Subject: Robot cell to unstack bottle packs and feed our filling lines

Hello,

We build filling lines, and our customers still lift packs of empty plastic bottles off pallets and cut the film by hand. We need a robotic unstacking and feeding cell with a six-axis arm: full pallets go in, loose bottles come out in single file. We will install 30 a year.

A pack is 48 bottles in shrink film, 530 x 380 x 100 mm and 2.5 kg. Packs lie edge to edge, with card sheets the size of the layer between layers. The main pallet is 1,295 x 1,600 mm, stacked up to 1.2 m above the floor. A smaller one, 1,040 x 710 mm, carries a single layer of leftovers. Both are 150 mm high. The cell must handle 4 packs a minute, collect the film and the card, and hand bottles over 870 mm above the floor.

We will later fit heavier tools, so the arm must carry 165 kg hanging from its flange, tool included. The flange must follow ISO 9409-1-125-6-M10.

Each site gives you 7.5 x 8 m of concrete floor, 380 V three-phase with 12 kW for the whole cell, and 700 L/min of free air at 6 bar. Total mass must stay under 3,000 kg. The hall is dry, and surfaces near the bottles are wiped down wet every day.

We supply the arm's controller in its own cabinet. Please guard the back and one side of the cell to at least 2.0 m; our line's guards close the other sides. An emergency stop must halt everything together, and the arm must not drop its pack.

Regards,
Line Engineering

**Design reasoning**

Four packs a minute gives me 15 s a pack, or 192 bottles a minute. The pack weighs only 2.5 kg, so the 165 kg for later tools sizes the arm, and the pallets set its reach.

**Where the arm stands**

I put the arm between the pallets and the unwrapping cabinet, so that J1 makes the transfer. The swing from large pallet to feed belt is about 200°: 1.5 s each way at 130°/s, plus ramps. J6 turns the pack back by about 205° at no more than 90°/s, which makes it 2.3 s. A travelling arm on a track would add a seventh axis that a fixed arm of this reach doesn't need. Stripping the film while the arm holds the pack would tie the arm up, so that work goes into the cabinet.

The farthest pack centre on the large pallet lies about 2,590 mm from J1. With links of 1,075 and 1,450 mm, a 225 mm elbow offset and J2 at its limit of 76°, the wrist reaches 312 + 1,043 + 1,467 = 2,822 mm.

The near side decides the pedestal. With J3 at its limit, the wrist comes no closer than 738 mm to the J2 axis. For the nearest pack on the small pallet, an arm on the floor would need 666 mm. A 380 mm pedestal lifts the shoulder to 1,050 mm and makes that distance 778 mm.

**Carrying 165 kg at full stretch**

The payload alone loads J2 with 165 x 9.81 x 2.51 = 4,060 N·m. With the arm's own weight I estimate 8,900. A 40 N·m motor through 203:1 at 80 % gives 6,500. Instead of a larger drive I hang two nested springs in a drum behind the shoulder. At J2's forward end they are 302 mm shorter than free: 45 N/mm x 302 mm = 13.6 kN, which on a 0.26 m lever gives about 3,500 N·m. J2 is left with 5,400 there, and with about 5,700 near 40°, where the springs pull less; both stay under 6,500.

The other axes:
- **J1** has 4,900 N·m and carries no gravity torque. Its main bearings see about 8,900 + 615 kg x 9.81 x 0.312 m = 10,800 N·m of tilt, against 34,300.
- **J3** has 4,900 N·m. With the load hanging, payload and a wrist of about 90 kg need at most 255 x 9.81 x 1.467 = 3,670; the forearm tube adds a few hundred.
- **J4 and J5** have 1,000 N·m each. A load centre 0.3 m beyond the flange, swung out level, asks 165 x 9.81 x 0.521 = 843.
- **J6** has 620 N·m, enough for a load centre 0.3 m off its axis: 486.

The three wrist motors sit behind the elbow. The J5 and J6 motors weigh 8 kg each; at the wrist, 1.58 m farther out, they would add 16 x 9.81 x 1.58 = 248 N·m to J2. The price is three concentric shafts, six bevel gears and coupled wrist axes, which the controller must correct.

Base, turret, upper arm and wrist body are cast iron. Elbow, forearm and wrist housing are aluminium A356, to save weight far out. At 30 a year, sand casting suits these hollow shapes; it asks for draft, 3 mm of stock on machined faces, and openings for the cores. Midway, the upper arm is a box of about 240 x 180 mm with 13 mm walls. Even the whole J2 moment gives only 8,900 N·m / 680 cm³ = 13 MPa there. The forearm at its slim part is 138 mm outside and 112 inside: 255 x 9.81 x 1.13 m / 146 cm³ = 19 MPa.

The pedestal is 100 x 6 mm square tube, sawn and welded. A hard stop can put J2's peak of 16,000 N·m on the floor. Sideways, over 0.5 m between the leg rows, that is 32 kN, or 8 kN on each of four M16 anchors.

**Holding a pack that has no gap round it**

Packs lie edge to edge, so side jaws and forks have nowhere to go. I grip from above with a foam pad of 250 x 248 mm and sixteen 28 mm openings. At only 0.1 bar of vacuum they hold 9,850 mm² x 0.01 N/mm² = 98 N, against 25 N of pack. The same pad lifts the card. Two chambers have an ejector each.

The ejector valves are open without current, and the arm's air branches off ahead of the cabinet's dump valve. A stop therefore cuts the pushers' air supply but keeps the vacuum. The stop button opens a two-channel relay that drops the contactor, the dump valve and the stop inputs of the arm's controller.

**Getting the film off**

A travelling knife would need its own axis and guard. I fix two blades in the deck, 3 mm proud, and push the pack over them in two directions at right angles. The blades must drop below the deck for the daily wipe, or they will cut someone. The longest push is 735 mm, so all three pushers are rodless cylinders of 750 mm stroke. Two rollers then come down, pinch the slit film and lift it; a blower draws it into a bin. An ioniser is fitted against static.

The last pusher puts rows of six on the chain. Sixteen links of 25.4 mm at 50 rpm make 20.3 m/min, so a 380 mm row clears in 1.1 s and eight rows take 9 s. That leaves 6 s for the film head and the pusher strokes.

The cabinet frame is welded 50 x 2 mm tube in 304 stainless, with laser-cut and folded 304 panels, because it is wiped wet. Tube and sheet need no tooling at this volume. The outfeed is sawn aluminium profile with three bought 90° bends. Motors, reducers, bearings, cylinders, belts and switchgear are bought.

**Cables, assembly and service**

The motor cables, encoder cables and air hose rise through a 100 mm bore in J1. The hose and the cables for J3 to J6 then loop past shoulder and elbow. The gripper's two hoses run outside the forearm.

The pedestal is welded and anchored first. Base, J1 reducer, turret, J2, upper arm with balancer, and elbow follow. The forearm is built up with its shafts, then the wrist, gripper, harness and motor covers go on. The balancer goes on with the arm upright, where the springs are only 23 mm shorter than free and press with about 1 kN. The cabinet frame is welded, stood on six levelling feet and fitted out; outfeed, stations and fence come last. Each motor cover comes off with two or three M6 screws, and the switchgear is behind the cabinet door.

**Check against the brief**

- **4 packs a minute:** to be tested. The row pusher is the tightest station, and it must stop accurately on air after each row.
- **Main pallet to 1.2 m:** met, at the nearest and farthest packs, top and bottom: they put the wrist about 970 to 2,340 mm from the J2 axis, where the links allow 738 to 2,542, and J2 leans about 71° of its 76°.
- **Small pallet, one layer:** met if the nearest packs are taken last, because they can rise only about 80 mm straight up before the arm must move them outward. Stacked higher, its nearest packs would come inside the 738 mm limit; the station would have to move out about 80 mm.
- **Card collected:** missed for the main pallet. The sheet station is 1,120 mm square between its guides, and those sheets are larger. It must grow to 1,305 x 1,610 mm and open toward the back fence, where the 1.2 m opening must be widened to let its pallet out; the room has to be checked.
- **Film collected:** to be tested; it depends on the rollers catching the film.
- **Handover at 870 mm, single file:** met, with a 6 mm chain on beams 864 mm high and 80 mm between the guide rails, too narrow for two bottles abreast.
- **165 kg:** met on static torque with the load hanging straight down, and with the arm's own weight estimated. Swung out level at full stretch, 165 kg would leave J2 and J3 no margin, so I set the controller's load limit there at 120 kg. J3 then holds 120 x 9.81 x 1.99 + 90 x 9.81 x 1.467 = 3,640 N·m and a few hundred for the forearm tube, against 4,900. J2 is left with 5,400 - 45 x 9.81 x 2.51 + 120 x 9.81 x 0.52 = 4,900 at its forward end, against 6,500.
- **Flange:** met, with six M10 threads on a 125 mm circle and the standard's 80 mm centring bore; a 63 mm bore would refuse a standard tool. In a flange 20 mm thick the heads of the J6 screws would stand 4 mm into the gripper's spigot. At 26 mm they end level with the floor of the bore. Their counterbores cut into its wall but leave two thirds of it.
- **Floor:** met, 6.5 x 7.2 m over shoes and chain.
- **12 kW at 380 V:** to be tested. The cabinet's motors and 24 V supply take about 1.1 kW; the arm has the rest. Lifting 165 kg at J2's full 115°/s would take 5,700 x 2.0 = 11.4 kW at that joint alone, which is more than the rest, so the controller must slow J2 under heavy tools.
- **700 L/min:** to be tested. The cylinders use 804 mm² x 2.7 m x 2 x 7 bar absolute x 4 = 122 L/min; the ejectors must share the rest.
- **Under 3,000 kg:** met by estimate, 2,600 kg.
- **Wet wiping:** missed in part. Frame, deck and panels are 304, and the screws of cabinet, outfeed and gripper are stainless, because blackened steel would rust; only four shut inside the vacuum chambers are blackened. But the switchgear bay has no door seal and no floor. A gasket and a floor plate must keep water off the 380 V parts. The door lies flush in its opening, so the gasket needs a frame to press on, and the floor needs a sealed passage for the cables; both have to be worked out. So has the lift that drops the blades.
- **Guarding:** height met, with the top rail at 2,365 mm. The back is missed: about 1.2 m stays open between its two fence runs and needs a gate wide enough for the card pallet. The side is missed at the cabinet, whose face there is open. A foot rail leaves 175 mm under the fence, where 260 mm would let someone crawl in; what feet and legs can reach through that gap also needs a risk assessment. The mesh has 47 mm openings, for which ISO 13857 asks 850 mm to the hazard, and the large pallet's packs lie about 0.4 m behind it. It must change to openings of 40 mm at most, which ask 200 mm. The gate and a door over that face must be interlocked, and both have to be designed. None of the changes this text still asks for is in the model; all of them hold up its release.
- **Everything halts together:** missed for the film roller, and for a stop pressed at the arm's controller. The PLC feeds it at 24 V, and the safety relay doesn't cut that supply. A contact of that relay must switch it. A stop pressed at the arm's controller doesn't reach the relay either: the controller's stop contacts must join the relay's input circuit, and the buyer has to say which are free.
- **Stop without dropping the pack:** the vacuum stays on while the site's air holds, but the grip in a hard stop isn't shown. At 130°/s and 2.59 m the pack pulls sideways with 2.5 x 2.27² x 2.59 = 33 N, and braking adds to that. It must be tested on real film, and J1 slowed if the pack slips. If the supply fails, the pack falls. The arm's branch needs a check valve, a pressure switch and enough tank to set the pack down first. In a stop or a power cut the arm can't do that: the tank only delays the fall, so nobody may stand under the pack.

Other weak spots:
- The 15 mm J6 shaft runs 1.39 m between bearings. With free ends it whirls near 950 rpm, and J6 at 260°/s would turn it at 2,190. I cap J6 at 90°/s in the controller, which makes 760 rpm. The J5 tube has its own limit at about 2,450 rpm, and J5 at 180°/s would turn it at 2,400. Capped at 145°/s, it stays at 1,930.
- The gripper hoses bend too tightly near the ends of J4 to J6.
- Only J2's forward end has a buffer, so the controller must hold every other limit. Within those limits the arm can still reach past the back fence, so the controller must also keep it inside a safety-rated working space; whether the buyer's controller can do so has to be checked.
- The arm has no fork pockets. There is room for them on one side of the turret only, where they couldn't carry the arm alone and someone would tip it. Its slinging has to be worked out.

design.py (build123d, millimetres) builds the pieces and their assembly, and ends with product, the parts list, where each made piece names the folder of its shop programs. Part 1 of 6:

FILE: design.py
"""Robotic unstacking and feeding cell: a six-axis arm of the 165 kg class, the unpacking cabinet, its outfeed, three floor stations and the fence."""

import math
from collections import namedtuple
from contextlib import contextmanager
from functools import cache, partial

from build123d import *


X, Y, Z = Vector(1, 0, 0), Vector(0, 1, 0), Vector(0, 0, 1)
ORIGIN = Vector(0, 0, 0)

# ---------------------------------------------------------------- shop sizes
PITCH = {3: 0.5, 4: 0.7, 5: 0.8, 6: 1, 8: 1.25, 10: 1.5, 12: 1.75, 16: 2, 20: 2.5, 24: 3}
TAP_DRILL = {3: 2.5, 4: 3.3, 5: 4.2, 6: 5, 8: 6.8, 10: 8.5, 12: 10.2, 16: 14, 20: 17.5, 24: 21}
CLEAR = {3: 3.4, 4: 4.5, 5: 5.5, 6: 6.6, 8: 9, 10: 11, 12: 13.5, 16: 17.5, 20: 24}
HEAD = {3: 5.5, 4: 7, 5: 8.5, 6: 10, 8: 13, 10: 16, 12: 18, 16: 24, 20: 30}  # ISO 4762
SINK = {4: 8, 5: 10, 6: 11, 8: 15, 10: 18, 12: 20, 16: 26, 20: 36}
HEX_KEY = {3: 2.5, 4: 3, 5: 4, 6: 5, 8: 6, 10: 8, 12: 10, 16: 14, 20: 17}
STOCK, DRAFT, LEAD_IN, TOOLING_D = 3, 1.5, 0.6, 8
# On the diameter: a shaft in a ball bearing (m5), a housing's or key's seat, a press fit of ground faces, one of turned faces, a running fit, a large spigot.
SHAFT_SEAT, SNUG, TIGHT, PRESS, SLIP, WIDE_SLIP = 0.012, 0.02, 0.03, 0.09, 0.06, 0.2
KEY_W, KEY_L, KEY_SEAT = 5, 12, 3  # DIN 6885
CORD, GROOVE_W, SQUEEZED = 2, 2.6, 0.8  # O-rings, and the share of its thickness that a fitted gasket keeps
CLINCH = {4: (5.4, 7.9, 2), 6: (8.7, 11, 4)}  # hole, body and height of a self-clinching nut
WASHER_T = 1.6  # ISO 7089
BACKLASH = 0.15

# ---------------------------------------------------------------- the arm's skeleton and pose
ROBOT_AT, PEDESTAL_H = (900, 2750), 380
SHOULDER_X, SHOULDER_Z, UPPER_ARM, ELBOW_UP, FOREARM, FLANGE = 312, 670, 1075, 225, 1450, 221
LEAN, DROOP = -37, 2
PAYLOAD = 165

# ---------------------------------------------------------------- drives
Motor = namedtuple("Motor", "name rating frame flange stator brake encoder cap pilot pcd screw shaft reach key kg")
BIG = Motor("Main motor", "AC servo motor 40 N m 4000 rpm 5.5 kW with 50 N m brake and absolute encoder", 174, 18, 215, 270, 315, 100, 114.3, 200, 12, 32, 79, 10, 32)
SMALL = Motor("Wrist motor", "AC servo motor 8 N m 6000 rpm 2.5 kW with 10 N m brake and absolute encoder", 100, 10, 160, 205, 243, 60, 80, 115, 6, 22, 48, 6, 8)
SOCKET_H, SPACER_L = 14, 50

# A reducer's z runs from its carrier's face to its back. A ring of screws is (size, circle, angles, tapped).
Ring = namedtuple("Ring", "size pcd angles tapped")
Reducer = namedtuple("Reducer", "name rating ratio thick hub pilot bore body rim rim_from rim_to case carrier kg")


def evenly(count, first=0):
    return tuple(first + 360 * k / count for k in range(count))


J1 = Reducer("J1", "hollow cycloidal reducer 4900 N m, main bearings 34300 N m", 37, 125, 400, 200, 160, 480, 570, 45, 113,
             Ring(16, 526, (*range(50, 111, 10), *range(180, 221, 10), *range(295, 326, 10)), True), Ring(16, 320, evenly(12, 15), False), 105)
J2 = Reducer("J2", "cycloidal reducer 7000 N m, main bearings 15000 N m", 203, 130, 290, 110, 58, 340, 395, 55, 118,
             Ring(12, 368, evenly(24, 7.5), True), Ring(16, 230, evenly(15), True), 72)
J3 = Reducer("J3", "cycloidal reducer 4900 N m, main bearings 11000 N m", 159, 115, 240, 100, 58, 280, 325, 48, 105,
             Ring(12, 303, evenly(16, 11.25), False), Ring(16, 185, evenly(12), True), 46)
J4 = Reducer("J4", "hollow cycloidal reducer 1000 N m, main bearings 2450 N m", 81, 85, 144, 80, 62, 166, 205, 5, 78,
             Ring(8, 186, evenly(12, 15), False), Ring(10, 112, evenly(10), True), 14)
J5 = Reducer("J5", "cycloidal reducer 1000 N m, main bearings 2700 N m", 81, 80, 150, 80, 32, 188, 225, 55, 72,
             Ring(8, 207, evenly(12, 15), False), Ring(10, 108, evenly(9), False), 13)
J6 = Reducer("J6", "cycloidal reducer 620 N m, main bearings 2000 N m", 101, 66, 122, 50, 36, 142, 184, 5, 59,
             Ring(6, 167, tuple(a + turn for a in (27, 45, 63) for turn in evenly(4)), False), Ring(8, 92, evenly(10, 18), True), 9)
PILOT_L = 5

Gear = namedtuple("Gear", "module teeth width")
J1_PINION, J1_WHEEL = Gear(2.5, 24, 38), Gear(2.5, 112, 34)
WRIST_PINION, WRIST_WHEEL = Gear(2, 26, 20), Gear(2, 54, 18)
CROSS_WHEEL, LAY_PINION = Gear(2.5, 56, 16), Gear(2.5, 28, 16)
Mitre = namedtuple("Mitre", "module teeth face web back hub bore")
BIG_MITRE, SMALL_MITRE = Mitre(2, 34, 12, 31, 56, 46, 30), Mitre(2, 20, 9, 14, 29, 30, 15)


def centres(a, b):
    return a.module * (a.teeth + b.teeth) / 2


def polar(radius, angle):
    return radius * math.cos(math.radians(angle)), radius * math.sin(math.radians(angle))


# ---------------------------------------------------------------- base (z from its underside)
FOOT_L, FOOT_W, FOOT_T, BASE_H = 770, 610, 32, 235
TAIL_X, TAIL_W, J1_SEAT, BASE_ROOF = -570, 340, 195, 155
BASE_BOLTS = [(sx * x, sy * 268) for sx in (1, -1) for sy in (1, -1) for x in (275, 345)]
EYE_BOLTS = [(sx * 350, sy * 212) for sx in (1, -1) for sy in (1, -1)]
PIPE_D, PIPE_BORE, PIPE_FOOT, PIPE_L = 110, 100, 165, 240
PLATE_T, PLATE_Z = 4, 122
PLATE_SCREWS = [(y, z) for y in (-143, 143) for z in (-75, 0, 75)]
INLETS = {"power": (-70, 40), "signal": (-70, -10), "air": (-70, -55)}
BOARD_AT, BOARD_L, BOARD_W, BOARD_T, BOARD_POST = (58, 0), 110, 120, 1.6, 12
BOARD_HOLES, BOARD_HOLE_D = [(x, y) for x in (-50, 50) for y in (-55, 0, 55)], 3.2

# ---------------------------------------------------------------- turret and balancer (in the base's frame)
DECK_R, DECK_TOP, J1_PAD = 292, 400, 410
DECK_UNDER = J1_SEAT + J1.rim_to
J1_MOTOR_AT = polar(centres(J1_PINION, J1_WHEEL), 250)
J2_FACE, CHEEK_NEAR, J2_PAD = 258, 92, 70
CHEEK_FAR = J2_FACE - J2.rim_to
BUFFER_AT = (552, 190, 512)
TRUNNION, BALANCER_Y, TAIL_HALF = (-460, 690), 220, 125
BRACKET_SCREWS, BRACKET_T = [(-372, 474), (-320, 458), (-372, 424), (-320, 424)], 25
DRUM_D, DRUM_WALL, DRUM_REAR, DRUM_FRONT = 230, 8, -195, 395
ROD_D, ROD_L, ROD_END_L, PISTON_T = 40, 585, 70, 20
# Two nested springs of opposite hand pull with 13.5 kN at the end of J2, which takes 3,500 N m off its drive
Spring = namedtuple("Spring", "outer wire coils")
OUTER_SPRING, INNER_SPRING, SPRING_FREE = Spring(208, 20, 7.5), Spring(150, 14, 11.5), 550
LEVER_PIN = polar(270, 172)

# ---------------------------------------------------------------- upper arm (z from J2 to J3); rows are z, x0, x1, y0, y1
ARM_ROWS = [(40, -150, 180, 150, 328), (230, -112, 162, 150, 332), (450, -104, 136, 150, 330), (660, -112, 108, 150, 324), (860, -128, 86, 150, 316), (1050, -138, 72, 150, 306)]
ARM_ROOM = [(244, -96, 145, 163, 318), (450, -91, 123, 163, 317), (660, -99, 95, 166, 311), (800, -110, 79, 194, 305), (935, -117, 65, 226, 299)]
ARM_PARTING, ARM_FAR, J3_FACE = 275, 338, 208
LOW_HUB, TOP_HUB, HUB_WEB = 208, 152, 36
CORE_HOLES, PLUG_D, WINDOW_D = [(40, 340), (-14, 790)], 52, 96
ARM_CLAMPS = [(30, 235), (-14, 895)]

# ---------------------------------------------------------------- elbow and forearm (x along the forearm from J3)
J3_PAD, ELBOW_REAR, ELBOW_FRONT, BOSS_FRONT = -40, -30, 150, 108
ELBOW_FAR = J3_FACE - J3.rim_to
WRIST_MOTORS = {name: polar(centres(WRIST_PINION, WRIST_WHEEL), angle) for name, angle in (("J4", 50), ("J5", 130), ("J6", 230))}
WHEEL_X = {"J4": 42, "J5": 20, "J6": 0}
ROOT_RING, ROOT_FLANGE, SEAT_RING_D, SEAT_RING_L = Ring(12, 186, evenly(12, 15), True), 24, 130, 24
J4_FACE = FOREARM - 312
FOREARM_END = J4_FACE - J4.rim_to
HOSE_PADS = (330, 560, 985)
SIDE_SCREWS, LOOP_SCREWS = [(-18, -50), (-18, 20)], [(14, 22), (14, 58)]

# ---------------------------------------------------------------- wrist (from the wrist centre)
NECK_FOOT, NECK_FLANGE, NECK_R, NECK_RING = -280, 20, 50, Ring(10, 152, evenly(10, 18), True)
SLEEVE_D, SLEEVE_FROM, SLEEVE_TO = 70, -304, -58
J5_FACE, J6_FACE, COVER_Y, COVER_T, GEAR_FLOOR = 70, -195, -124, 8, -102
COVER_GASKET, END_THRUST, END_FLOAT = 1, (20, 35, 4), 0.1
COVER_SEAT = COVER_Y - SQUEEZED * COVER_GASKET
LAY_Z = -centres(CROSS_WHEEL, LAY_PINION)
COVER_SHAPE = [(-45, 92, 20), (-93, 30, 20), (-93, -45, 20), (-50, -156, 20), (50, -156, 20), (93, -45, 20), (93, 30, 20), (45, 92, 20)]
COVER_SCREWS = [(s * x, z) for s in (1, -1) for x, z in ((39, 79), (81, 26), (80, -42), (41, -142))]
# Shafts in the forearm: outside, bore, front end from J3
SHAFTS = {"J4": (50, 36, J4_FACE - 50), "J5": (30, 20, FOREARM - BIG_MITRE.web), "J6": (15, 0, FOREARM - SMALL_MITRE.web)}
KEY_IN, CAP_ROOM, CAP_BEARING = 8, 11, (20, 42, 9)
CROSS_END = -COVER_SEAT - END_THRUST[2] - END_FLOAT
BEARINGS = {"6010": (50, 80, 16), "6006": (30, 55, 13), "6205": (25, 52, 15)}
NEEDLES = {"HK3012": (30, 37, 12), "HK1512": (15, 21, 12)}
TOOL_RING, TOOL_PILOT, TOOL_PIN = Ring(10, 125, evenly(6, 30), True), 80, 10  # ISO 9409-1-125-6-M10

# ---------------------------------------------------------------- gripper (z down from the flange)
HUB_H, GRIP_L, GRIP_W, GRIP_T, POST_H = 54, 270, 240, 10, 35
CHAMBER_L, CHAMBER_W, CHAMBER_H, CHAMBER_TOP, CHAMBER_X, CHAMBER_Y = 190, 104, 52, 20, 35, 68
SUCTION_T, FOAM_T = 4, 20
VACUUM_ROOM, CHAMBER_GASKET, BONDED_T = (156, 76, 12), 2, 1
HUB_RING = Ring(8, 66, evenly(4, 45), True)
CHAMBER_POSTS = [(-65, 0), (65, 0)]
CHAMBER_SCREWS = [(x, y) for x in (-86, 86) for y in (-43, 43)]
SUCTION_HOLES = [(CHAMBER_X + x, s * CHAMBER_Y + y) for s in (1, -1) for x in (-60, -20, 20, 60) for y in (-20, 20)]

# ---------------------------------------------------------------- pedestal (from the J1 axis)
LEG_X, LEG_Y, TOP_T, SOLE_T, GUSSET_T = (-345, 420), 250, 25, 20, 12
SOLES, SOLE_W = {"Rear foot": 315, "Front foot": 200}, 200

# ---------------------------------------------------------------- cabinet (its near corner stands on the origin)
CAB_L, CAB_W, CAB_H, CAB_FLOOR, FRAME, SKIN = 2100, 2000, 1980, 80, 50, 1.5
FRONT_X, BACK_X, NEAR_Y, FAR_Y = -FRAME / 2, FRAME / 2 - CAB_L, FRAME / 2, CAB_W - FRAME / 2
MID_X, MID_Y = -925, (835, 1360)
LOW_Z, TOP_Z = CAB_FLOOR + FRAME / 2, CAB_H - FRAME / 2
SHELF_Z, SILL_Z, BEARER_Z, DECK_Z, GANTRY_Z, HEADER_H = 490, 645, 715, 840, 1155, 200
WORK_Z, DECK_T, PANEL_X = 870, 5, -430
PACK = (530, 380, 100)
BELT_W, BELT_T, ROLLER_D, BELT_FRAME, BELT_SIDE = 400, 2, 80, 408, 4
BELTS = {"Cross": 1300, "Feed": 960}  # between the rollers
BELT_FEET = {"Cross": (175, 1125), "Feed": (385, 950)}
CROSS_BELT_AT, FEED_BELT_AT = (-75, 1105), (-670, 2360)
PUSH_STROKE, PUSH_BODY, PUSH_SIZE, PADDLE_W = 750, 1050, 54, 360
# A pack runs in against the side clamp, across to the gate, and is pushed over one cutter to LANE_Y and over the other to ROW_X
CLAMP_Y, GATE_X = FEED_BELT_AT[1] - BELTS["Feed"] - PACK[0], CROSS_BELT_AT[0] - BELTS["Cross"] - 48
LANE_X, LANE_Y, ROW_X = GATE_X + PACK[1] / 2, 400, -1830
FILM_STROKE, FILM_AT, FILM_ROLLER, FILM_W, FILM_NIP = 400, (-1700, LANE_Y), 50, 244, 0.4
FILM_SLOT, BIN_SIZE, BIN_Y = (680, 800), (410, 370, 342), 805
CLAMP_STROKE = 50
CUTTERS = [((LANE_X, 740), Y), ((-1540, LANE_Y), X)]
MAST_AT, MAST_TOP, MAST_REACH, MAST_D, MAST_WALL, MAST_BEND = (-80, 935), 2410, 480, 50, 3, 80
TOWER_AT, COLLAR_H, COLLAR_R, SWIVEL = (-80, 757), 70, 38, 45
DESK_X, DESK_Y, DESK_Z, DESK_W, DESK_T = (320, 520, 750), 745, (1085, 1160, 1590), 326, 3

# ---------------------------------------------------------------- outfeed
OUT_Y, OUT_BEND, BEAM_W, BEAM_H, BEAM_TOP = -62, 200, 80, 75, 864
OUTFEED = [(790, OUT_Y), (-3070, OUT_Y), (-3070, -710), (-1900, -710), (-1900, -1200)]
CHAIN_W, CHAIN_T, CHAIN_SAG, END_WHEEL, END_ROOM = 76, 6, 1, 130, 120
OUT_LEGS = [(0, 212), (0, 2940), (1, 180), (2, 640)]  # which beam, and how far along it
LEG_TOP, SHOE_L, SHOE_W, SHOE_T, SHOE_H = 770, 290, 210, 10, 150
GUIDE_D, GUIDE_OFF, GUIDE_Z = 10, 45, (895, 925)
GUIDE_BRACKETS = [(0, s, 1) for s in (950, 1600, 2250, 2750, 3400)] + [(0, 3050, -1), (0, 3480, -1), (1, 110, 1), (1, 55, -1), (2, 120, 1), (2, 180, -1), (2, 720, -1), (3, 60, 1)]

# ---------------------------------------------------------------- stations (near corner, angle, length and width inside the guides) and fence
STATIONS = {"Front": ((1552, 1905), -5, 1050, 720), "Rear": ((1620, 3230), -5, 1305, 1610), "Sheet": ((40, 3370), 0, 1120, 1120)}
PALLET_H, SHEET_T = 150, 3
FENCE_H, FENCE_RAILS, FENCE_FIXINGS, MESH_PITCH, MESH_WIRE, MESH_EDGE = 2400, (285, 970, 1655, 2340), (240, 2382), 50, 3, 7.9
FOOT_RAIL = 200  # leaves 175 mm above the floor
SHORT_BAY, LONG_BAY = 1810, 2160
RIGHT_FENCE, FENCE_CORNER = (1335, 5240), (-2040, 5785)
DUCT_AT, DUCT_W, DUCT_H = (-940, 3630), 200, 90

# ---------------------------------------------------------------- materials and finishes
IRON, CAST_AL, AL, AL_PROFILE = "cast iron", "aluminium A356", "aluminium 6061-T6", "aluminium 6063-T6"
STEEL, C45, GEAR_STEEL, SHAFT_STEEL, STAINLESS = "mild steel S235", "steel C45", "alloy steel 42CrMo4", "hardened shaft steel", "stainless steel 304"
YELLOW, BLACK, DARK, GREY, PALE = "#e3bf08 paint", "#141414 paint", "#2b2b2d paint", "#8f9092 paint", "#d5d6d4 paint"
ACETAL, BRUSHED, GREEN = "acetal (POM)", "stainless steel", "#35b27c plastic"

# ================================================================ features
PIECES, MAKERS = {}, {}


def made(name, material, finish, **more):
    """Lists the piece that the function below it models."""
    def listed(make):
        PIECES[name] = {"folder": make.__name__.removeprefix("make_"), "material": material, "finish": finish, **more}
        MAKERS[name] = cache(make)
        return MAKERS[name]
    return listed


def bought(name, sold_as, finish, grams=None, **more):
    def listed(make):
        PIECES[name] = {"bought": sold_as, "finish": finish, **({"grams": round(grams)} if grams else {}), **more}
        MAKERS[name] = cache(make)
        return MAKERS[name]
    return listed


def thread(size, at, way, length, male=False, pitch=None):
    return {"male": male, "d": size, "pitch": pitch or PITCH[size], "from": list(Vector(at)), "to": list(Vector(at) + way * length)}


def on(at=ORIGIN, way=Z, x=None):
    """The plane at a point that looks along way."""
    return Plane(Vector(at), x_dir=x if x is not None else Z.cross(way) if abs(way.X) > 0.1 else X, z_dir=way)


def side(y):
    """The plane of x and z at y."""
    return on((0, y, 0), -Y)


def spread(plane, points):
    return [plane.from_local_coords(Vector(p)) for p in points]


def round_about(plane, ring):
    return spread(plane, [polar(ring.pcd / 2, a) for a in ring.angles])


def oblong(x0, x1, y0, y1, radius=0):
    return [(x0, y0, radius), (x1, y0, radius), (x1, y1, radius), (x0, y1, radius)]


def centred(length, width, radius=0, at=(0, 0)):
    return oblong(at[0] - length / 2, at[0] + length / 2, at[1] - width / 2, at[1] + width / 2, radius)


def outline(corners):
    """A sketch through corners (x, y) or (x, y, radius)."""
    if isinstance(corners, Face):
        return corners
    points, turns = [Vector(c[0], c[1]) for c in corners], []
    for k, (p, c) in enumerate(zip(points, corners)):
        a, b = (points[k - 1] - p).normalized(), (points[(k + 1) % len(points)] - p).normalized()
        if len(c) > 2 and c[2]:
            half = math.acos(a.dot(b)) / 2
            turns.append((p + a * (c[2] / math.tan(half)), p + (a + b).normalized() * (c[2] / math.sin(half) - c[2]), p + b * (c[2] / math.tan(half))))
        else:
            turns.append((p,))
    return closed(turns)


def hull(*circles):
    """A sketch drawn tight round circles (x, y, radius), given anticlockwise."""
    def leaves(a, b):
        return math.degrees(math.atan2(b[1] - a[1], b[0] - a[0]) - math.acos((a[2] - b[2]) / math.dist(a[:2], b[:2])))
    turns = []
    for k, c in enumerate(circles):
        start = leaves(circles[k - 1], c)
        wrap = (leaves(c, circles[(k + 1) % len(circles)]) - start) % 360
        turns.append([Vector(c[:2]) + Vector(polar(c[2], start + wrap * f)) for f in (0, 0.5, 1)])
    return closed(turns)


def closed(turns):
    edges = []
    for before, turn in zip(turns[-1:] + turns, turns):
        edges.append(Edge.make_line(before[-1], turn[0]))
        if len(turn) == 3:
            edges.append(Edge.make_three_point_arc(*turn))
    face = Face(Wire(edges))
    return face if face.normal_at().Z > 0 else -face


def prism(corners, depth, plane=Plane.XY, holes=(), windows=(), mode=Mode.ADD):
    """Extrudes an outline with round holes (x, y, diameter) and windows."""
    with BuildSketch(plane) as shape:
        add(outline(corners))
        for d in {h[2] for h in holes}:
            with Locations([h[:2] for h in holes if h[2] == d]):
                Circle(d / 2, mode=Mode.SUBTRACT)
        for window in windows:
            add(outline(window), mode=Mode.SUBTRACT)
    extrude(shape.sketch, depth, dir=plane.z_dir, mode=mode)


def block(x0, x1, y0, y1, z0, z1, radius=0, mode=Mode.ADD):
    prism(oblong(x0, x1, y0, y1, radius), z1 - z0, on((0, 0, z0)), mode=mode)


def rods(points, way, d, length, mode=Mode.ADD):
    with Locations([on(p, way).location for p in points]):
        Cylinder(d / 2, length, align=(Align.CENTER, Align.CENTER, Align.MIN), mode=mode)


def pierce(points, way, d, length):
    rods(points, way, d, length, Mode.SUBTRACT)


def sized(points, d):
    return [(*p, d) for p in points]


def regular(sides, across_flats):
    return [polar(across_flats / 2 / math.cos(math.pi / sides), a) for a in evenly(sides, 180 / sides)]


def turned(profile, plane=Plane.XY, mode=Mode.ADD):
    """Revolves corners (radius, z) about the plane's normal."""
    with BuildSketch(Plane(plane.origin, plane.x_dir, -plane.y_dir)) as half:
        add(outline(profile))
    revolve(half.sketch, Axis(plane.origin, plane.z_dir), mode=mode)


def chamfered(profile, size=LEAD_IN):
    """An anticlockwise profile with a lead-in on each square outside corner."""
    out = []
    for k, corner in enumerate(profile):
        p = Vector(corner)
        a, b = (p - Vector(profile[k - 1])).normalized(), (Vector(profile[(k + 1) % len(profile)]) - p).normalized()
        out += [tuple(q)[:2] for q in (p - a * size, p + b * size)] if a.cross(b).Z > 0.99 and p.X else [corner]
    return out


def sleeve(bore, outside, z0, z1):
    return [(bore / 2, z0), (outside / 2, z0), (outside / 2, z1), (bore / 2, z1)]


def lump(corners, plane, ahead, behind=0, edge=0, draft=DRAFT, mode=Mode.ADD):
    """A cast body: drafted both ways from its parting plane, its outer edges rounded."""
    with BuildPart() as body:
        for depth, sign in ((ahead, 1), (behind, -1)):
            if depth:
                face = plane * outline(corners)
                extrude(face if sign > 0 else -face, depth, taper=draft)
                if edge:
                    fillet(body.faces().sort_by(Axis(plane.origin, plane.z_dir * sign))[-1].edges(), edge)
    add(body.part, mode=mode)


# Machined features. Each lies at a point, or at points, of a finished face that looks along way, or against it if Backfaced.
Faced = namedtuple("Faced", "at way d high inner", defaults=(STOCK + 2, 0))
Flat = namedtuple("Flat", "at way length width high", defaults=(STOCK + 2,))
Backfaced = namedtuple("Backfaced", "at way d inner high")
Bored = namedtuple("Bored", "at way d depth cored", defaults=(0,))
Drilled = namedtuple("Drilled", "points way d depth")
Reamed = namedtuple("Reamed", "points way d depth")
Tapped = namedtuple("Tapped", "points way size depth through", defaults=(False,))
Sunk = namedtuple("Sunk", "points way size grip high")
Keyseat = namedtuple("Keyseat", "points way along")
Pocket = namedtuple("Pocket", "at way length width depth radius")
CUTTER_R = 10


def machine(cuts):
    for cut in cuts:
        match cut:
            case Faced(at, way, d, high, _):
                pierce([at], way, d, high)
            case Flat(at, way, length, width, high):
                prism(centred(length, width, CUTTER_R), high, on(at, way), mode=Mode.SUBTRACT)
            case Backfaced(at, way, d, inner, high):
                turned(sleeve(inner, d, -high, 0), on(at, way), Mode.SUBTRACT)
            case Bored(at, way, d, depth, _):
                turned([(0, -depth), (d / 2, -depth), (d / 2, -LEAD_IN), (d / 2 + LEAD_IN, 0), (0, 0)], on(at, way), Mode.SUBTRACT)
            case Drilled(points, way, d, depth) | Reamed(points, way, d, depth):
                pierce(points, -way, d, depth)
            case Tapped(points, way, size, depth, through):
                pierce(points, -way, size, depth)
                if not through:
                    pierce(points, -way, TAP_DRILL[size], depth + 2 * PITCH[size])
            case Sunk(points, way, size, grip, high):
                pierce(points, way, SINK[size], high)
                pierce(points, -way, CLEAR[size], grip)
            case Keyseat(points, way, along):
                with BuildSketch(*[on(p, way, along) for p in points]) as seats:
                    SlotOverall(KEY_L, KEY_W - SNUG)
                extrude(seats.sketch, KEY_SEAT, both=True, mode=Mode.SUBTRACT)
            case Pocket(at, way, length, width, depth, radius):
                prism(centred(length, width, radius), -depth, on(at, way), mode=Mode.SUBTRACT)


def flank(module, teeth, radius):
    """Half the angle that an involute tooth of 20 degrees covers at a radius."""
    pitch_r, pressure = module * teeth / 2, math.radians(20)
    here = math.acos(min(1, pitch_r * math.cos(pressure) / radius))
    return math.degrees((math.pi * module / 2 - BACKLASH) / (2 * pitch_r) + math.tan(pressure) - pressure - math.tan(here) + here)


def tip_d(gear):
    return gear.module * (gear.teeth + 2)


def cut_teeth(gear, z0):
    root, tip = gear.module * (gear.teeth / 2 - 1.25), tip_d(gear) / 2 + 0.4
    radii = (root, gear.module * (gear.teeth / 2 - 0.7), gear.module * (gear.teeth / 2 + 0.1), tip)
    left = [Vector(polar(r, 180 / gear.teeth - flank(gear.module, gear.teeth, r))) for r in radii]
    right = [Vector(p.X, -p.Y) for p in left]
    gap = closed([right[:1], right[1:], left[:0:-1], left[:1]])
    with BuildSketch(on((0, 0, z0))) as gaps:
        with PolarLocations(0, gear.teeth, 180 / gear.teeth):
            add(gap)
    extrude(gaps.sketch, gear.width, dir=Z, mode=Mode.SUBTRACT)


def keyway_to(bore, width):
    return bore / 2 + {5: 2.3, 6: 2.8, 10: 3.3}[width]  # DIN 6885


def keyway(bore, width, z0, z1):
    block(0, keyway_to(bore, width), -width / 2, width / 2, z0, z1, mode=Mode.SUBTRACT)


# A sawn length along z. A section is a square tube (size, wall, radius) or a drawn profile (outline, voids).
Bar = namedtuple("Bar", "section length cuts", defaults=((),))
Tube = namedtuple("Tube", "size wall radius")
Profile = namedtuple("Profile", "corners voids")


def sawn(bar):
    match bar.section:
        case Tube(size, wall, radius):
            prism(centred(size, size, radius), bar.length, windows=[centred(size - 2 * wall, size - 2 * wall, radius - wall)])
        case Profile(corners, voids):
            prism(corners, bar.length, windows=voids)
    machine(bar.cuts)


# A folded strip: the middle of the sheet runs through path (x, y), and it is wide along z. Holes are (x, y, z, diameter), windows (x, y, z, along, across).
Fold = namedtuple("Fold", "thick path wide holes windows", defaults=((), ()))


def bend_radius(thick):
    return 1.5 * thick


def band(path, width, radius):
    """The corners of a band about a path, whose middle turns on that radius."""
    points, sides = [Vector(p) for p in path], {1: [], -1: []}
    ways = [(b - a).normalized() for a, b in zip(points, points[1:])]
    for p, a, b in zip(points, ways[:1] + ways, ways + ways[-1:]):
        out, turn = Z.cross(a + b) / (1 + a.dot(b)), a.cross(b).Z
        for s in sides:
            sides[s].append((*tuple(p + out * (s * width / 2))[:2], radius - s * math.copysign(width / 2, turn) if abs(turn) > 1e-6 else 0))
    return sides[-1] + sides[1][::-1]


def leg_of(fold, point):
    """The number and the direction of the leg that a point lies on."""
    legs = list(zip(fold.path, fold.path[1:]))
    k = min(range(len(legs)), key=lambda i: math.dist(legs[i][0], point[:2]) + math.dist(legs[i][1], point[:2]) - math.dist(*legs[i]))
    return k, (Vector(legs[k][1]) - Vector(legs[k][0])).normalized()


def folded(fold):
    prism(band(fold.path, fold.thick, bend_radius(fold.thick) + fold.thick / 2), fold.wide)
    for opening in (*fold.holes, *fold.windows):
        along = leg_of(fold, opening)[1]
        with BuildSketch(Plane(opening[:3], along, along.cross(Z))) as cut:
            Circle(opening[3] / 2) if len(opening) == 4 else RectangleRounded(*opening[3:], 2)
        extrude(cut.sketch, fold.thick, both=True, mode=Mode.SUBTRACT)


# ================================================================ standard parts
def make_screw(size, length):
    with BuildPart() as screw:
        turned(chamfered([(0, -length), (size / 2, -length), (size / 2, 0), (HEAD[size] / 2, 0), (HEAD[size] / 2, size), (0, size)], min(0.1 * size, 0.6)))
        prism(regular(6, HEX_KEY[size]), -0.55 * size, on((0, 0, size)), mode=Mode.SUBTRACT)
    return screw.part


def make_ring(bore, outside, width):
    with BuildPart() as ring:
        turned(sleeve(bore, outside, 0, width))
    return ring.part


def make_o_ring(bore):
    with BuildPart() as ring:
        Torus((bore + CORD) / 2, CORD / 2)
    return ring.part


def groove_d(spigot):
    return round(spigot - 2 * SQUEEZED * CORD)


def o_ring_groove(spigot, z):
    turned(sleeve(groove_d(spigot), spigot + 1, z - GROOVE_W / 2, z + GROOVE_W / 2), mode=Mode.SUBTRACT)


def make_set_screw(length):
    with BuildPart() as screw:
        turned(chamfered(sleeve(0, 8, 0, length)))
        prism(regular(6, 4), -4, on((0, 0, length)), mode=Mode.SUBTRACT)
    return screw.part


def make_clinch_nut(size):
    shank, body, high = CLINCH[size]
    with BuildPart() as nut:
        turned([(size / 2, -0.9), (shank / 2, -0.9), (shank / 2, 0), (body / 2, 0), (body / 2, high), (size / 2, high)])
    return nut.part


for name, length in (("Set screw", 10), ("Long set screw", 16)):
    bought(name, f"set screw ISO 4026 M8 x {length}", "stainless steel", threads=[thread(8, (0, 0, length), -Z, length, True)])(partial(make_set_screw, length))
for size in CLINCH:
    bought(f"Clinch nut M{size}", f"CLINCH M{size}", "stainless steel")(partial(make_clinch_nut, size))
for size in (6, 8):
    bought(f"Washer M{size}", f"ISO7089 M{size}", "stainless steel")(partial(make_ring, size + 0.4, 2 * size, WASHER_T))
WELD_NUT_H = 10
bought("Weld nut", "round stainless weld nut M8 x 10", "stainless steel", material=STAINLESS, threads=[thread(8, ORIGIN, Z, WELD_NUT_H)])(partial(make_ring, 8, 16, WELD_NUT_H))


def make_spacer(size, length, stud):
    with BuildPart() as spacer:
        prism(regular(6, HEAD[size]), length)
        rods([ORIGIN], -Z, size, stud)
        pierce([(0, 0, length)], -Z, size, 2.5 * size)
    return spacer.part


def spacer_piece(name, size, length, stud):
    bought(name, f"hexagon spacer M{size} x {length}, male and female", "zinc steel", 0.007 * HEAD[size] ** 2 * length,
           threads=[thread(size, ORIGIN, -Z, stud, True), thread(size, (0, 0, length), -Z, 2.5 * size)])(partial(make_spacer, size, length, stud))


def make_panel_nut(size):
    with BuildPart() as nut:
        prism(regular(6, size + 6), 5, holes=[(0, 0, size)])
    return nut.part


def panel_part(name, sold_as, finish, grams, size):
    """Lists a part that sits in a hole of a panel, and the nut that comes with it."""
    bought(f"Panel nut M{size}", f"lock nut M{size} x 1.5", "nickel", threads=[thread(size, ORIGIN, Z, 5, pitch=1.5)])(partial(make_panel_nut, size))
    return bought(name, sold_as, finish, grams, threads=[thread(size, ORIGIN, -Z, 14, True, 1.5)])


def make_clamp(bore, high):
    """A lined cable clamp on an M8 stud; the cable runs along x."""
    with BuildPart() as clamp:
        prism(regular(6, 13), high)
        rods([ORIGIN], -Z, 8, 8)
        rods([(-9, 0, high)], X, bore + 8, 18)
        pierce([(-9, 0, high)], X, bore, 18)
    return clamp.part


CLAMPS = {"Trunk clamp": (26, 35), "Harness clamp": (22, 30), "Hose clamp": (17, 18), "Lead clamp": (13, 16)}
for name, (bore, high) in CLAMPS.items():
    bought(name, f"lined cable clamp {bore} mm on M8 stud", "black plastic", 45, threads=[thread(8, ORIGIN, -Z, 8, True)])(partial(make_clamp, bore, high))
for name, (bore, outside, width) in BEARINGS.items():
    race = bore + 0.32 * (outside - bore)
    sold_as = f"BEARING {name}" if name == "6205" else f"sealed ball bearing {name}-2RS {bore} x {outside} x {width}"
    bought(f"Bearing {name} inner", sold_as, "steel")(partial(make_ring, bore, race, width))
    bought(f"Bearing {name} outer", sold_as, "steel")(partial(make_ring, race, outside, width))
for name, (bore, outside, width) in NEEDLES.items():
    bought(f"Needle bearing {name}", f"drawn cup needle bearing {name}", "steel", 18)(partial(make_ring, bore, outside + TIGHT, width))
bought("Thrust bearing", "needle thrust bearing AXK1528", "steel", 4)(partial(make_ring, 15, 28, 2))
bought("End bearing", "needle thrust bearing AXK2035 with two AS washers", "steel", 17)(partial(make_ring, *END_THRUST))
bought("Pipe seal", "shaft seal 110 x 130 x 12", "black rubber", 70, material="rubber NBR")(partial(make_ring, PIPE_D - 1, 130.4, 12))
bought("Wrist seal", "V-ring face seal 56 x 72", "black rubber", 8, material="rubber NBR")(partial(make_ring, 56, 72.4, 8 / SQUEEZED))
bought("Plain bush", "wrapped plain bearing bush 40 x 44 x 25", "bronze", 50)(partial(make_ring, ROD_D + SLIP, 44 + PRESS, BRACKET_T))
bought("Bonded seal", "bonded sealing washer M8", "zinc steel", 1)(partial(make_ring, 8.7, 14, BONDED_T))
spacer_piece("Cover spacer", 6, SPACER_L, 10)
spacer_piece("Gripper post", 8, POST_H, GRIP_T)
spacer_piece("Board post", 3, BOARD_POST, PLATE_T)


@bought("Key", "parallel key DIN 6885 A 5 x 5 x 12", "steel", 2)
def make_key():
    with BuildPart() as key:
        with BuildSketch():
            SlotOverall(KEY_L, KEY_W)
        extrude(amount=KEY_W)
    return key.part


@bought("Tool pin", "ISO2338 10x20", "steel")
def make_tool_pin():
    with BuildPart() as pin:
        turned(chamfered(sleeve(0, TOOL_PIN + 0.015, 0, 20), 1))  # m6
    return pin.part


@bought("Eye bolt", "lifting eye bolt DIN 580 M16", DARK, 280, threads=[thread(16, ORIGIN, -Z, 27, True)])
def make_eye_bolt():
    with BuildPart() as bolt:
        turned([(0, -27), (8, -27), (8, 0), (17.5, 0), (17.5, 6), (11, 12), (0, 12)])
        with Locations(on((0, 0, 33), Y).location):
            Torus(24.5, 7)
    return bolt.part


@bought("Grease plug", "screw plug DIN 906 M10", "zinc steel", threads=[thread(10, ORIGIN, -Z, 12, True)])
def make_grease_plug():
    with BuildPart() as plug:
        turned(chamfered(sleeve(0, 10, -12, 0)))
        prism(regular(6, 5), -5, mode=Mode.SUBTRACT)
    return plug.part


@bought("Buffer", "polyurethane stop buffer 50 x 20, M10", "black rubber", 90, threads=[thread(10, ORIGIN, -Z, 16, True)])
def make_buffer():
    with BuildPart() as buffer:
        turned([(0, -16), (5, -16), (5, 0), (25, 0), (23, 20, 4), (0, 20)])
    return buffer.part


# ================================================================ servo motors: flange on z = 0, shaft along z, sockets toward x
def motor_ring(m):
    return Ring(m.screw, m.pcd, evenly(4, 45), True)


def spacer_seats(m):
    return [(0, s * (m.cap / 2 + 0.09 * m.frame), -m.brake) for s in (1, -1)]


def power_socket(m):
    return Vector(m.frame / 2 + SOCKET_H, 0, 25 - m.stator)


def encoder_socket(m):
    return Vector(m.cap / 2 + SOCKET_H, 0, -(m.brake + m.encoder) / 2)


def make_stator(m):
    with BuildPart() as stator:
        prism(centred(m.frame, m.frame, 12), -m.flange, holes=[(*polar(m.pcd / 2, a), CLEAR[m.screw]) for a in motor_ring(m).angles])
        prism(regular(8, m.frame - 2), -m.stator)
        turned(chamfered(sleeve(0, m.pilot - SLIP, -2, PILOT_L)))
        o_ring_groove(m.pilot, PILOT_L / 2)
        rods([power_socket(m)], -X, 24, SOCKET_H + 2)
        pierce([(0, 0, -m.flange - 6)], -Z, 0.6 * m.frame + 1, m.stator - m.flange - 18)
        pierce([(0, 0, 4)], -Z, m.shaft + SLIP, m.stator + 4)
    return stator.part


def make_rotor(m):
    with BuildPart() as rotor:
        turned(chamfered(sleeve(0, m.shaft, -m.brake - 12, m.reach)))
        rods([(0, 0, -m.flange - 6.1)], -Z, 0.6 * m.frame, m.stator - m.flange - 18.2)
        rods([(0, 0, -m.stator - 12)], -Z, 0.7 * m.frame, 6)
        block(0, keyway_to(m.shaft, m.key) - 0.3, -m.key / 2, m.key / 2, 14, m.reach - 2)
    return rotor.part


def make_brake(m):
    with BuildPart() as brake:
        turned(chamfered(sleeve(m.shaft + 1, m.frame - 4, -m.brake, -m.stator)))
        pierce([(0, 0, -m.stator - 11.7)], -Z, 0.7 * m.frame + 4, 6.6)
        pierce(spacer_seats(m), Z, 6, 12)
    return brake.part


def make_encoder(m):
    with BuildPart() as encoder:
        turned([(0, -m.encoder), (m.cap / 2, -m.encoder, 6), (m.cap / 2, -m.brake), (m.shaft / 2 + 1, -m.brake), (m.shaft / 2 + 1, -m.brake - 14), (0, -m.brake - 14)])
        rods([encoder_socket(m)], -X, 15, SOCKET_H + 3)
    return encoder.part


for m in (BIG, SMALL):
    bought(f"{m.name} stator", m.rating, BLACK, 600 * m.kg)(partial(make_stator, m))
    bought(f"{m.name} rotor", m.rating, "steel", 250 * m.kg)(partial(make_rotor, m))
    bought(f"{m.name} brake", m.rating, DARK, 130 * m.kg, threads=[thread(6, p, Z, 12) for p in spacer_seats(m)])(partial(make_brake, m))
    bought(f"{m.name} encoder", m.rating, "#b01818 plastic", 20 * m.kg)(partial(make_encoder, m))
    bought(f"{m.name} O-ring", m.rating, "black rubber", material="rubber NBR")(partial(make_o_ring, groove_d(m.pilot)))


# ================================================================ cycloidal reducers
def race_d(r):
    return r.hub + 0.6 * (r.body - r.hub)


def stack(r):
    """Where a reducer's seal, front bearing, discs and rear bearing begin and end."""
    return 5, 11, 0.36 * r.thick, 0.64 * r.thick + 9, r.thick - 2


def sunk_rim(r):
    """How deep the heads of the case screws lie in a rim that comes up to the carrier."""
    return r.case.size + 4 if r.rim_from < 10 else 0


def spigot_seals(r):
    """Where the O-rings lie on a case; that of J5 has one for the housing and one for the cap."""
    return [r.rim_to + 3, *[r.rim_from - 6] * (r is J5)]


def make_reducer_case(r):
    start, _, pins_from, pins_to, _ = stack(r)
    with BuildPart() as case:
        turned(chamfered(sleeve(race_d(r), r.body - (WIDE_SLIP if r.body > 250 else SLIP), start, r.thick)))
        turned(chamfered(sleeve(r.body - 4, r.rim, r.rim_from, r.rim_to), 1))
        turned(sleeve(race_d(r) - 4, race_d(r) + 1, pins_from, pins_to))
        for z in spigot_seals(r):
            o_ring_groove(r.body, z)
        if r.case.tapped:
            pierce(round_about(on((0, 0, r.rim_to)), r.case), -Z, r.case.size, 2.5 * r.case.size)
        else:
            pierce(round_about(on((0, 0, r.rim_from)), r.case), Z, CLEAR[r.case.size], r.rim_to - r.rim_from)
        if sunk_rim(r):
            pierce(round_about(on((0, 0, r.rim_from)), r.case), Z, SINK[r.case.size], sunk_rim(r))
    return case.part


def carrier_grip(r):
    return r.thick - r.carrier.size - 4


COLLAR_Z, COLLAR_W = 20, 8


def make_reducer_carrier(r):
    _, _, discs_from, discs_to, _ = stack(r)
    waist, pilot = r.carrier.pcd / 2 + r.carrier.size, (r.pilot - SLIP) / 2
    with BuildPart() as carrier:
        turned(chamfered([(r.bore / 2, -PILOT_L), (pilot, -PILOT_L), (pilot, 0), (r.hub / 2, 0), (r.hub / 2, discs_from), (waist, discs_from),
                          (waist, discs_to), (r.hub / 2, discs_to), (r.hub / 2, r.thick - 1), (r.bore / 2, r.thick - 1)]))
        pierce([(0, 0, COLLAR_Z - 0.05)], Z, r.bore + 8.2, COLLAR_W + 0.1)
        if r.carrier.tapped:
            pierce(round_about(on(), r.carrier), Z, r.carrier.size, 2.2 * r.carrier.size)
        else:
            machine([Sunk(round_about(on((0, 0, carrier_grip(r))), r.carrier), Z, r.carrier.size, carrier_grip(r), r.thick)])
    return carrier.part


def make_reducer_discs(r):
    _, _, z0, z1, _ = stack(r)
    with BuildPart() as discs:
        turned(sleeve(r.carrier.pcd + 2 * r.carrier.size, race_d(r) - 4.2, z0 + 0.05, z1 - 0.05))
        turned(sleeve(r.hub - 4, race_d(r), (z0 + z1) / 2 - 1, (z0 + z1) / 2 + 1), mode=Mode.SUBTRACT)
    return discs.part


WHEEL_RING, WHEEL_SEAT = Ring(8, 138, evenly(6), True), J1.thick + 11


def make_reducer_input(r):
    with BuildPart() as gear:
        if r is J1:
            turned(chamfered(sleeve(PIPE_D + 8, r.bore - SLIP, 10, WHEEL_SEAT)))
            pierce(round_about(on((0, 0, WHEEL_SEAT)), WHEEL_RING), -Z, WHEEL_RING.size, 20)
        elif r in (J2, J3):
            tip = (J2_FACE - J2_PAD if r is J2 else J3_FACE - J3_PAD) - BIG.reach
            turned(chamfered(sleeve(0, r.bore - SLIP, 10, tip + 66)))
            pierce([(0, 0, tip - 1)], Z, BIG.shaft, 70)
            keyway(BIG.shaft, BIG.key, tip - 1, tip + 70)
        elif r is J4:
            seat = J4_FACE - SHAFTS["J4"][2]
            turned(chamfered(sleeve(SHAFTS["J4"][1], r.bore - SLIP, 10, r.thick)))
            pierce([(0, 0, seat - 1)], Z, SHAFTS["J4"][0], r.thick)
            keyway(SHAFTS["J4"][0], KEY_W, seat - 1, r.thick)
        else:
            mitre, apex, way = (BIG_MITRE, -J5_FACE, Z) if r is J5 else (SMALL_MITRE, LAY_Z - J6_FACE, -Z)
            turned(chamfered([(0, mitre.web), (mitre.bore / 2, mitre.web), (mitre.bore / 2, mitre.back), ((r.bore - SLIP) / 2, mitre.back),
                              ((r.bore - SLIP) / 2, mitre.back + 55), (0, mitre.back + 55)], 0.4), on((0, 0, apex), way))
            machine([Keyseat([Vector(mitre.bore / 2, 0, apex) + way * (mitre.web + KEY_IN)], X, Z)])
        if r is J5:
            turned(chamfered(sleeve(0, CAP_BEARING[0] - SLIP, COLLAR_Z, r.rim_to + CAP_ROOM + CAP_BEARING[2] - 1)))
        turned(sleeve(r.bore - 2, r.bore + 8, COLLAR_Z, COLLAR_Z + COLLAR_W))
    return gear.part


def ring_grams(bore, outside, width):
    return 0.006 * math.pi / 4 * (outside ** 2 - bore ** 2) * width


for r in (J1, J2, J3, J4, J5, J6):
    unit, levels = f"{r.rating}, {r.ratio}:1", stack(r)
    inner = [ring_grams(r.carrier.pcd + 2 * r.carrier.size, race_d(r) - 4, levels[3] - levels[2]), ring_grams(r.hub, race_d(r), levels[2] - levels[1])]
    rest = 965 * r.kg - inner[0] - 2 * inner[1]
    bought(f"{r.name} reducer case", unit, BLACK if r in (J1, J4, J6) else YELLOW, 0.43 * rest,
           threads=[thread(r.case.size, p, -Z, 2.5 * r.case.size) for p in round_about(on((0, 0, r.rim_to)), r.case) if r.case.tapped])(partial(make_reducer_case, r))
    bought(f"{r.name} reducer carrier", unit, "blackened steel", 0.57 * rest,
           threads=[thread(r.carrier.size, p, Z, 2.2 * r.carrier.size) for p in round_about(on(), r.carrier) if r.carrier.tapped])(partial(make_reducer_carrier, r))
    bought(f"{r.name} cycloid discs", unit, "steel", inner[0])(partial(make_reducer_discs, r))
    bought(f"{r.name} input gear", unit, "steel", 30 * r.kg,
           threads=[thread(8, p, -Z, 20) for p in round_about(on((0, 0, WHEEL_SEAT)), WHEEL_RING) if r is J1])(partial(make_reducer_input, r))
    bought(f"{r.name} main bearing", unit, "chrome", inner[1])(partial(make_ring, r.hub + SLIP, race_d(r), levels[2] - levels[1]))
    bought(f"{r.name} lip seal", unit, "black rubber", ring_grams(r.hub, race_d(r), 2))(partial(make_ring, r.hub + SLIP, race_d(r), levels[1] - levels[0]))
    bought(f"{r.name} O-ring", unit, "black rubber", material="rubber NBR")(partial(make_o_ring, groove_d(r.body)))
bought("J5 input bearing", PIECES["J5 input gear"]["bought"], "chrome", ring_grams(*CAP_BEARING))(partial(make_ring, *CAP_BEARING))


# ================================================================ gears and shafts
def make_mitre(g):
    """A straight mitre gear, the apex of its pitch cone at the origin."""
    pitch_r = g.module * g.teeth / 2
    cone, slant = pitch_r * math.sqrt(2), math.sqrt(0.5)
    inner, top, root = 1 - g.face / cone, g.module * slant, 1.8 * g.module * slant
    virtual = g.teeth * math.sqrt(2)
    half = [polar(cone + k * g.module, 180 / virtual - flank(g.module, virtual, cone + k * g.module) + 0.1) for k in (-1.25, -0.4, 0.3, 1.3)]
    gap = [Vector(x * slant, y, 2 * pitch_r - x * slant) for x, y in half + [(x, -y) for x, y in half[::-1]]]
    with BuildPart() as space:
        loft([Face(Wire.make_polygon([p * f for p in gap])) for f in (inner - 0.05, 1.05)], ruled=True)
    bore = (g.bore - TIGHT) / 2
    with BuildPart() as gear:
        turned([(bore, g.web), ((pitch_r - root) * inner - 0.5, g.web), ((pitch_r - root) * inner, (pitch_r + root) * inner), ((pitch_r + top) * inner, (pitch_r - top) * inner),
                (pitch_r + top, pitch_r - top), (pitch_r - root, pitch_r + root), (g.hub / 2, pitch_r + root), (g.hub / 2, g.back), (bore, g.back)])
        with PolarLocations(0, g.teeth, 180 / g.teeth):
            add(space.part, mode=Mode.SUBTRACT)
        keyway(g.bore, KEY_W, 0, g.back)
    return gear.part


for name, g in (("J5 bevel gear", BIG_MITRE), ("J6 bevel gear", SMALL_MITRE)):
    bought(name, f"hardened mitre gear, module {g.module}, {g.teeth} teeth, bore {g.bore} ground for a press fit", "steel", material="case-hardening steel 16MnCr5")(partial(make_mitre, g))

J1_WHEEL_BLANK = [(59, 4), (J1.bore / 2, 4), (J1.bore / 2, LEAD_IN), (J1.bore / 2 + LEAD_IN, 0), (tip_d(J1_WHEEL) / 2, 0), (tip_d(J1_WHEEL) / 2, J1_WHEEL.width), (59, J1_WHEEL.width)]
J1_WHEEL_CUTS = [Sunk(round_about(on((0, 0, 24)), WHEEL_RING), Z, 8, 20, 10)]
J1_WHEEL_TOOLING = [Drilled([(0, y, J1_WHEEL.width) for y in (-110, 110)], Z, TOOLING_D, J1_WHEEL.width)]


@made("J1 wheel", GEAR_STEEL, "steel")
def make_j1_wheel():
    with BuildPart() as wheel:
        turned(J1_WHEEL_BLANK)
        cut_teeth(J1_WHEEL, 0)
        machine(J1_WHEEL_CUTS + J1_WHEEL_TOOLING)
    return wheel.part


# A keyed gear that is pressed on its shaft; the hub lies under z = 0.
Keyed = namedtuple("Keyed", "gear bore key hub", defaults=(0,))
PINION_HUB = 38
KEYED = {"J1 pinion": Keyed(J1_PINION, BIG.shaft, BIG.key), "Cross wheel": Keyed(CROSS_WHEEL, 20, KEY_W), "Lay pinion": Keyed(LAY_PINION, 20, KEY_W),
         **{f"{axis} pinion": Keyed(WRIST_PINION, SMALL.shaft, SMALL.key, x + 17) for axis, x in WHEEL_X.items()},
         **{f"{axis} wheel": Keyed(WRIST_WHEEL, shaft[0], KEY_W) for axis, shaft in SHAFTS.items()}}


def keyed_blank(k):
    bore, tip = (k.bore - TIGHT) / 2, tip_d(k.gear) / 2
    hub = [(PINION_HUB / 2, -k.hub), (PINION_HUB / 2, 0)] if k.hub else []
    return [(bore, LEAD_IN - k.hub), (bore + LEAD_IN, -k.hub), *hub, (tip, 0), (tip, k.gear.width), (bore + LEAD_IN, k.gear.width), (bore, k.gear.width - LEAD_IN)]


def keyed_gear(k):
    with BuildPart() as gear:
        turned(keyed_blank(k))
        cut_teeth(k.gear, 0)
        keyway(k.bore, k.key, -k.hub, k.gear.width)
    return gear.part


@made("J1 pinion", GEAR_STEEL, "steel")
def make_j1_pinion():
    return keyed_gear(KEYED["J1 pinion"])


@made("J4 pinion", GEAR_STEEL, "steel")
def make_j4_pinion():
    return keyed_gear(KEYED["J4 pinion"])


@made("J5 pinion", GEAR_STEEL, "steel")
def make_j5_pinion():
    return keyed_gear(KEYED["J5 pinion"])


@made("J6 pinion", GEAR_STEEL, "steel")
def make_j6_pinion():
    return keyed_gear(KEYED["J6 pinion"])


@made("J4 wheel", GEAR_STEEL, "steel")
def make_j4_wheel():
    return keyed_gear(KEYED["J4 wheel"])


@made("J5 wheel", GEAR_STEEL, "steel")
def make_j5_wheel():
    return keyed_gear(KEYED["J5 wheel"])


@made("J6 wheel", GEAR_STEEL, "steel")
def make_j6_wheel():
    return keyed_gear(KEYED["J6 wheel"])


@made("Cross wheel", GEAR_STEEL, "steel")
def make_cross_wheel():
    return keyed_gear(KEYED["Cross wheel"])


@made("Lay pinion", GEAR_STEEL, "steel")
def make_lay_pinion():
    return keyed_gear(KEYED["Lay pinion"])


def shaft_length(axis):
    return SHAFTS[axis][2] - WHEEL_X[axis]


def shaft_keys(axis):
    return Keyseat([(SHAFTS[axis][0] / 2, 0, z) for z in (KEY_IN, shaft_length(axis) - KEY_IN)], X, Z)


NEEDLE_SEATS = {"J4": [Reamed([ORIGIN], -Z, *NEEDLES["HK3012"][1:])], "J5": [Reamed([(0, 0, z)], way, *NEEDLES["HK1512"][1:]) for z, way in ((0, -Z), (shaft_length("J5"), Z))], "J6": []}


def drive_shaft(axis):
    with BuildPart() as shaft:
        turned(sleeve(SHAFTS[axis][1], SHAFTS[axis][0], 0, shaft_length(axis)))
        machine([shaft_keys(axis), *NEEDLE_SEATS[axis]])
    return shaft.part


@made("J4 drive tube", SHAFT_STEEL, "steel")
def make_j4_drive_tube():
    return drive_shaft("J4")


@made("J5 drive tube", SHAFT_STEEL, "steel")
def make_j5_drive_tube():
    return drive_shaft("J5")


@made("J6 drive shaft", SHAFT_STEEL, "steel")
def make_j6_drive_shaft():
    return drive_shaft("J6")


CROSS_BEARINGS = (72, 87)
CROSS_STEPS = [(SMALL_MITRE.bore, SMALL_MITRE.web, SMALL_MITRE.back), (30, SMALL_MITRE.back, CROSS_BEARINGS[0]),
               (25 + SHAFT_SEAT, CROSS_BEARINGS[0], CROSS_END - CROSS_WHEEL.width), (END_THRUST[0], CROSS_END - CROSS_WHEEL.width, CROSS_END + 3.5)]
CROSS_SHAFT = chamfered([(0, SMALL_MITRE.web), *[(d / 2, z) for d, *ends in CROSS_STEPS for z in ends], (0, CROSS_STEPS[-1][2])])
GEAR_SHIM = sleeve(BIG_MITRE.bore + 0.2, 37, 0, -SLEEVE_TO - BIG_MITRE.back)
CROSS_SHAFT_CUTS = [Keyseat([(7.5, 0, SMALL_MITRE.web + KEY_IN), (10, 0, CROSS_END - KEY_IN)], X, Z)]


@made("Cross shaft", GEAR_STEEL, "steel")
def make_cross_shaft():
    with BuildPart() as shaft:
        turned(CROSS_SHAFT)
        machine(CROSS_SHAFT_CUTS)
    return shaft.part


@made("Gear shim", C45, "steel")
def make_gear_shim():
    """Takes the bevel gears' thrust to the J5 tube's bearing, and sets their backlash."""
    with BuildPart() as shim:
        turned(GEAR_SHIM)
    return shim.part


# ================================================================ base
PLATE_PLANE = on((TAIL_X, 0, PLATE_Z), X)
BASE_CLAMP = Vector(-130, 0, BASE_ROOF - 18)
ZERO_SEAT = on((60, -298, 196), -Y)
BASE_CUTS = [
    Flat(((FOOT_L / 2 + TAIL_X) / 2, 0, 0), -Z, FOOT_L / 2 - TAIL_X + 40, FOOT_W + 20),
    Faced(BASE_CLAMP, -Z, 40), Tapped([BASE_CLAMP], -Z, 8, 12),
    Faced((0, 0, J1_SEAT), Z, J1.hub + 30, inner=90), Bored((0, 0, J1_SEAT), Z, J1.pilot, PILOT_L + 1, 90), Bored((0, 0, J1_SEAT - PILOT_L - 1), Z, PIPE_D, J1_SEAT - PILOT_L - 1 - PIPE_FOOT, 90),
    Tapped(round_about(on((0, 0, J1_SEAT)), J1.carrier), Z, 16, 28),
    Sunk([(*p, FOOT_T - 2) for p in BASE_BOLTS], Z, 20, FOOT_T - 2, 4),
    *[Faced((*p, FOOT_T - 2), Z, 40) for p in EYE_BOLTS], Tapped([(*p, FOOT_T - 2) for p in EYE_BOLTS], Z, 16, FOOT_T - 2, True),
    Tapped(spread(PLATE_PLANE, PLATE_SCREWS), -X, 6, 12),
    Flat(ZERO_SEAT.origin - Vector(0, 15, 14), Z, 104, 30, 55), Tapped(spread(ZERO_SEAT, [(-15, 0), (15, 0)]), -Y, 6, 11)]
BASE_DRAINS = [Drilled([(*polar(228, a), J1_SEAT - 6) for a in evenly(4, 45)], Z, TOOLING_D, J1_SEAT - 6 - BASE_ROOF)]


def base_room():
    with BuildPart() as room:
        turned([(0, -STOCK), (337, -STOCK), (335, 55), (288, BASE_ROOF, 25), (48, BASE_ROOF, 6), (46, BASE_H), (0, BASE_H)])
        lump(centred(FOOT_L, FOOT_W - 42), on((0, 0, -STOCK)), BASE_H + 20, mode=Mode.INTERSECT)
    return room.part

@cache
def base_casting():
    under = on((0, 0, -STOCK))
    with BuildPart() as base:
        turned([(0, -STOCK), (378, -STOCK), (296, 175, 60), (288, BASE_H, 6), (0, BASE_H)], on(x=-X))
        lump(centred(FOOT_L + 100, FOOT_W - 10), under, BASE_H + 20, mode=Mode.INTERSECT)
        lump(centred(330, FOOT_W + 4, 14), under, 180, edge=8)
        lump(centred(64, 40, 6, (ZERO_SEAT.origin.X, -283)), on((0, 0, 160)), 55, edge=4)
        lump(oblong(TAIL_X - 30, -200, -TAIL_W / 2, TAIL_W / 2, 20), under, BASE_H - 2, edge=12)
        split(bisect_by=PLATE_PLANE)
        lump(centred(FOOT_L, FOOT_W, 30), under, FOOT_T + STOCK, edge=4)
        turned([(0, BASE_H + 1), (0, J1_SEAT + STOCK), (204, J1_SEAT + STOCK), (208, J1_SEAT - 6), (247, J1_SEAT - 6, 5), (250, BASE_H + 1)], mode=Mode.SUBTRACT)
        add(base_room(), mode=Mode.SUBTRACT)
        prism(centred(256, 170, 15), 50, PLATE_PLANE.offset(-20), mode=Mode.SUBTRACT)
        prism(centred(304, 134, 15, (0, -41)), 120, PLATE_PLANE.offset(250), mode=Mode.SUBTRACT)
        prism(centred(304, 204, 15, (0, -6)), 240, PLATE_PLANE.offset(20), mode=Mode.SUBTRACT)
        turned([(0, -STOCK), (15, -STOCK), (19, 22), (0, 22)], on(BASE_CLAMP))
    return base.part


@made("Base", IRON, DARK)
def make_base():
    with BuildPart() as base:
        add(base_casting())
        machine(BASE_CUTS + BASE_DRAINS)
    return base.part


@made("Zero plate", STAINLESS, "stainless steel")
def make_zero_plate():
    with BuildPart() as plate:
        prism(oblong(-28, 28, -11, 100, 3), PLATE_T, holes=sized([(-15, 0), (15, 0)], CLEAR[6]))
    return plate.part


CABLE_PIPE = chamfered([(PIPE_BORE / 2, 0), ((PIPE_D + PRESS) / 2, 0), ((PIPE_D + PRESS) / 2, PIPE_L), (PIPE_BORE / 2, PIPE_L)], 1)


@made("Cable pipe", STEEL, "steel")
def make_cable_pipe():
    with BuildPart() as pipe:
        turned(CABLE_PIPE)
    return pipe.part


INLET_SCREWS = [(-42, 0), (42, 0)]
CONNECTOR_PLATE_CUTS = [Tapped([(BOARD_AT[0] + x, BOARD_AT[1] + y, PLATE_T) for x, y in BOARD_HOLES], Z, 3, PLATE_T, True),
                        Tapped([(INLETS[k][0] + x, INLETS[k][1], PLATE_T) for k in ("power", "signal") for x, _ in INLET_SCREWS], Z, 4, PLATE_T, True)]


@made("Connector plate", STEEL, DARK)
def make_connector_plate():
    with BuildPart() as plate:
        prism(centred(310, 200, 8), PLATE_T, holes=[*sized(PLATE_SCREWS, CLEAR[6]), (*INLETS["air"], 16.4)], windows=[centred(68, 28, 2, INLETS[k]) for k in ("power", "signal")])
        machine(CONNECTOR_PLATE_CUTS)
    return plate.part


@bought("Controller socket", "heavy-duty bulkhead socket, 42 crimp contacts 16 A 500 V", GREY, 220)
def make_controller_socket():
    with BuildPart() as socket:
        prism(centred(96, 42, 4), 5, holes=sized(INLET_SCREWS, CLEAR[4]))
        prism(centred(73, 38, 4), 28, windows=[centred(66, 31, 2)])
        prism(centred(66, 26, 2), -14)
    return socket.part


@panel_part("Air bulkhead", "push-in bulkhead union 8 mm", "nickel", 35, 16)
def make_air_bulkhead():
    with BuildPart() as union:
        prism(regular(6, 22), 6)
        turned(sleeve(6, 16, -18, 20))
    return union.part


@made("Encoder board", "FR4", "green plastic")
def make_encoder_board():
    with BuildPart() as board:
        prism(centred(BOARD_L, BOARD_W), BOARD_T, holes=sized(BOARD_HOLES, BOARD_HOLE_D))
    return board.part


# ================================================================ turret
SHOULDER = Vector(SHOULDER_X, 0, SHOULDER_Z)
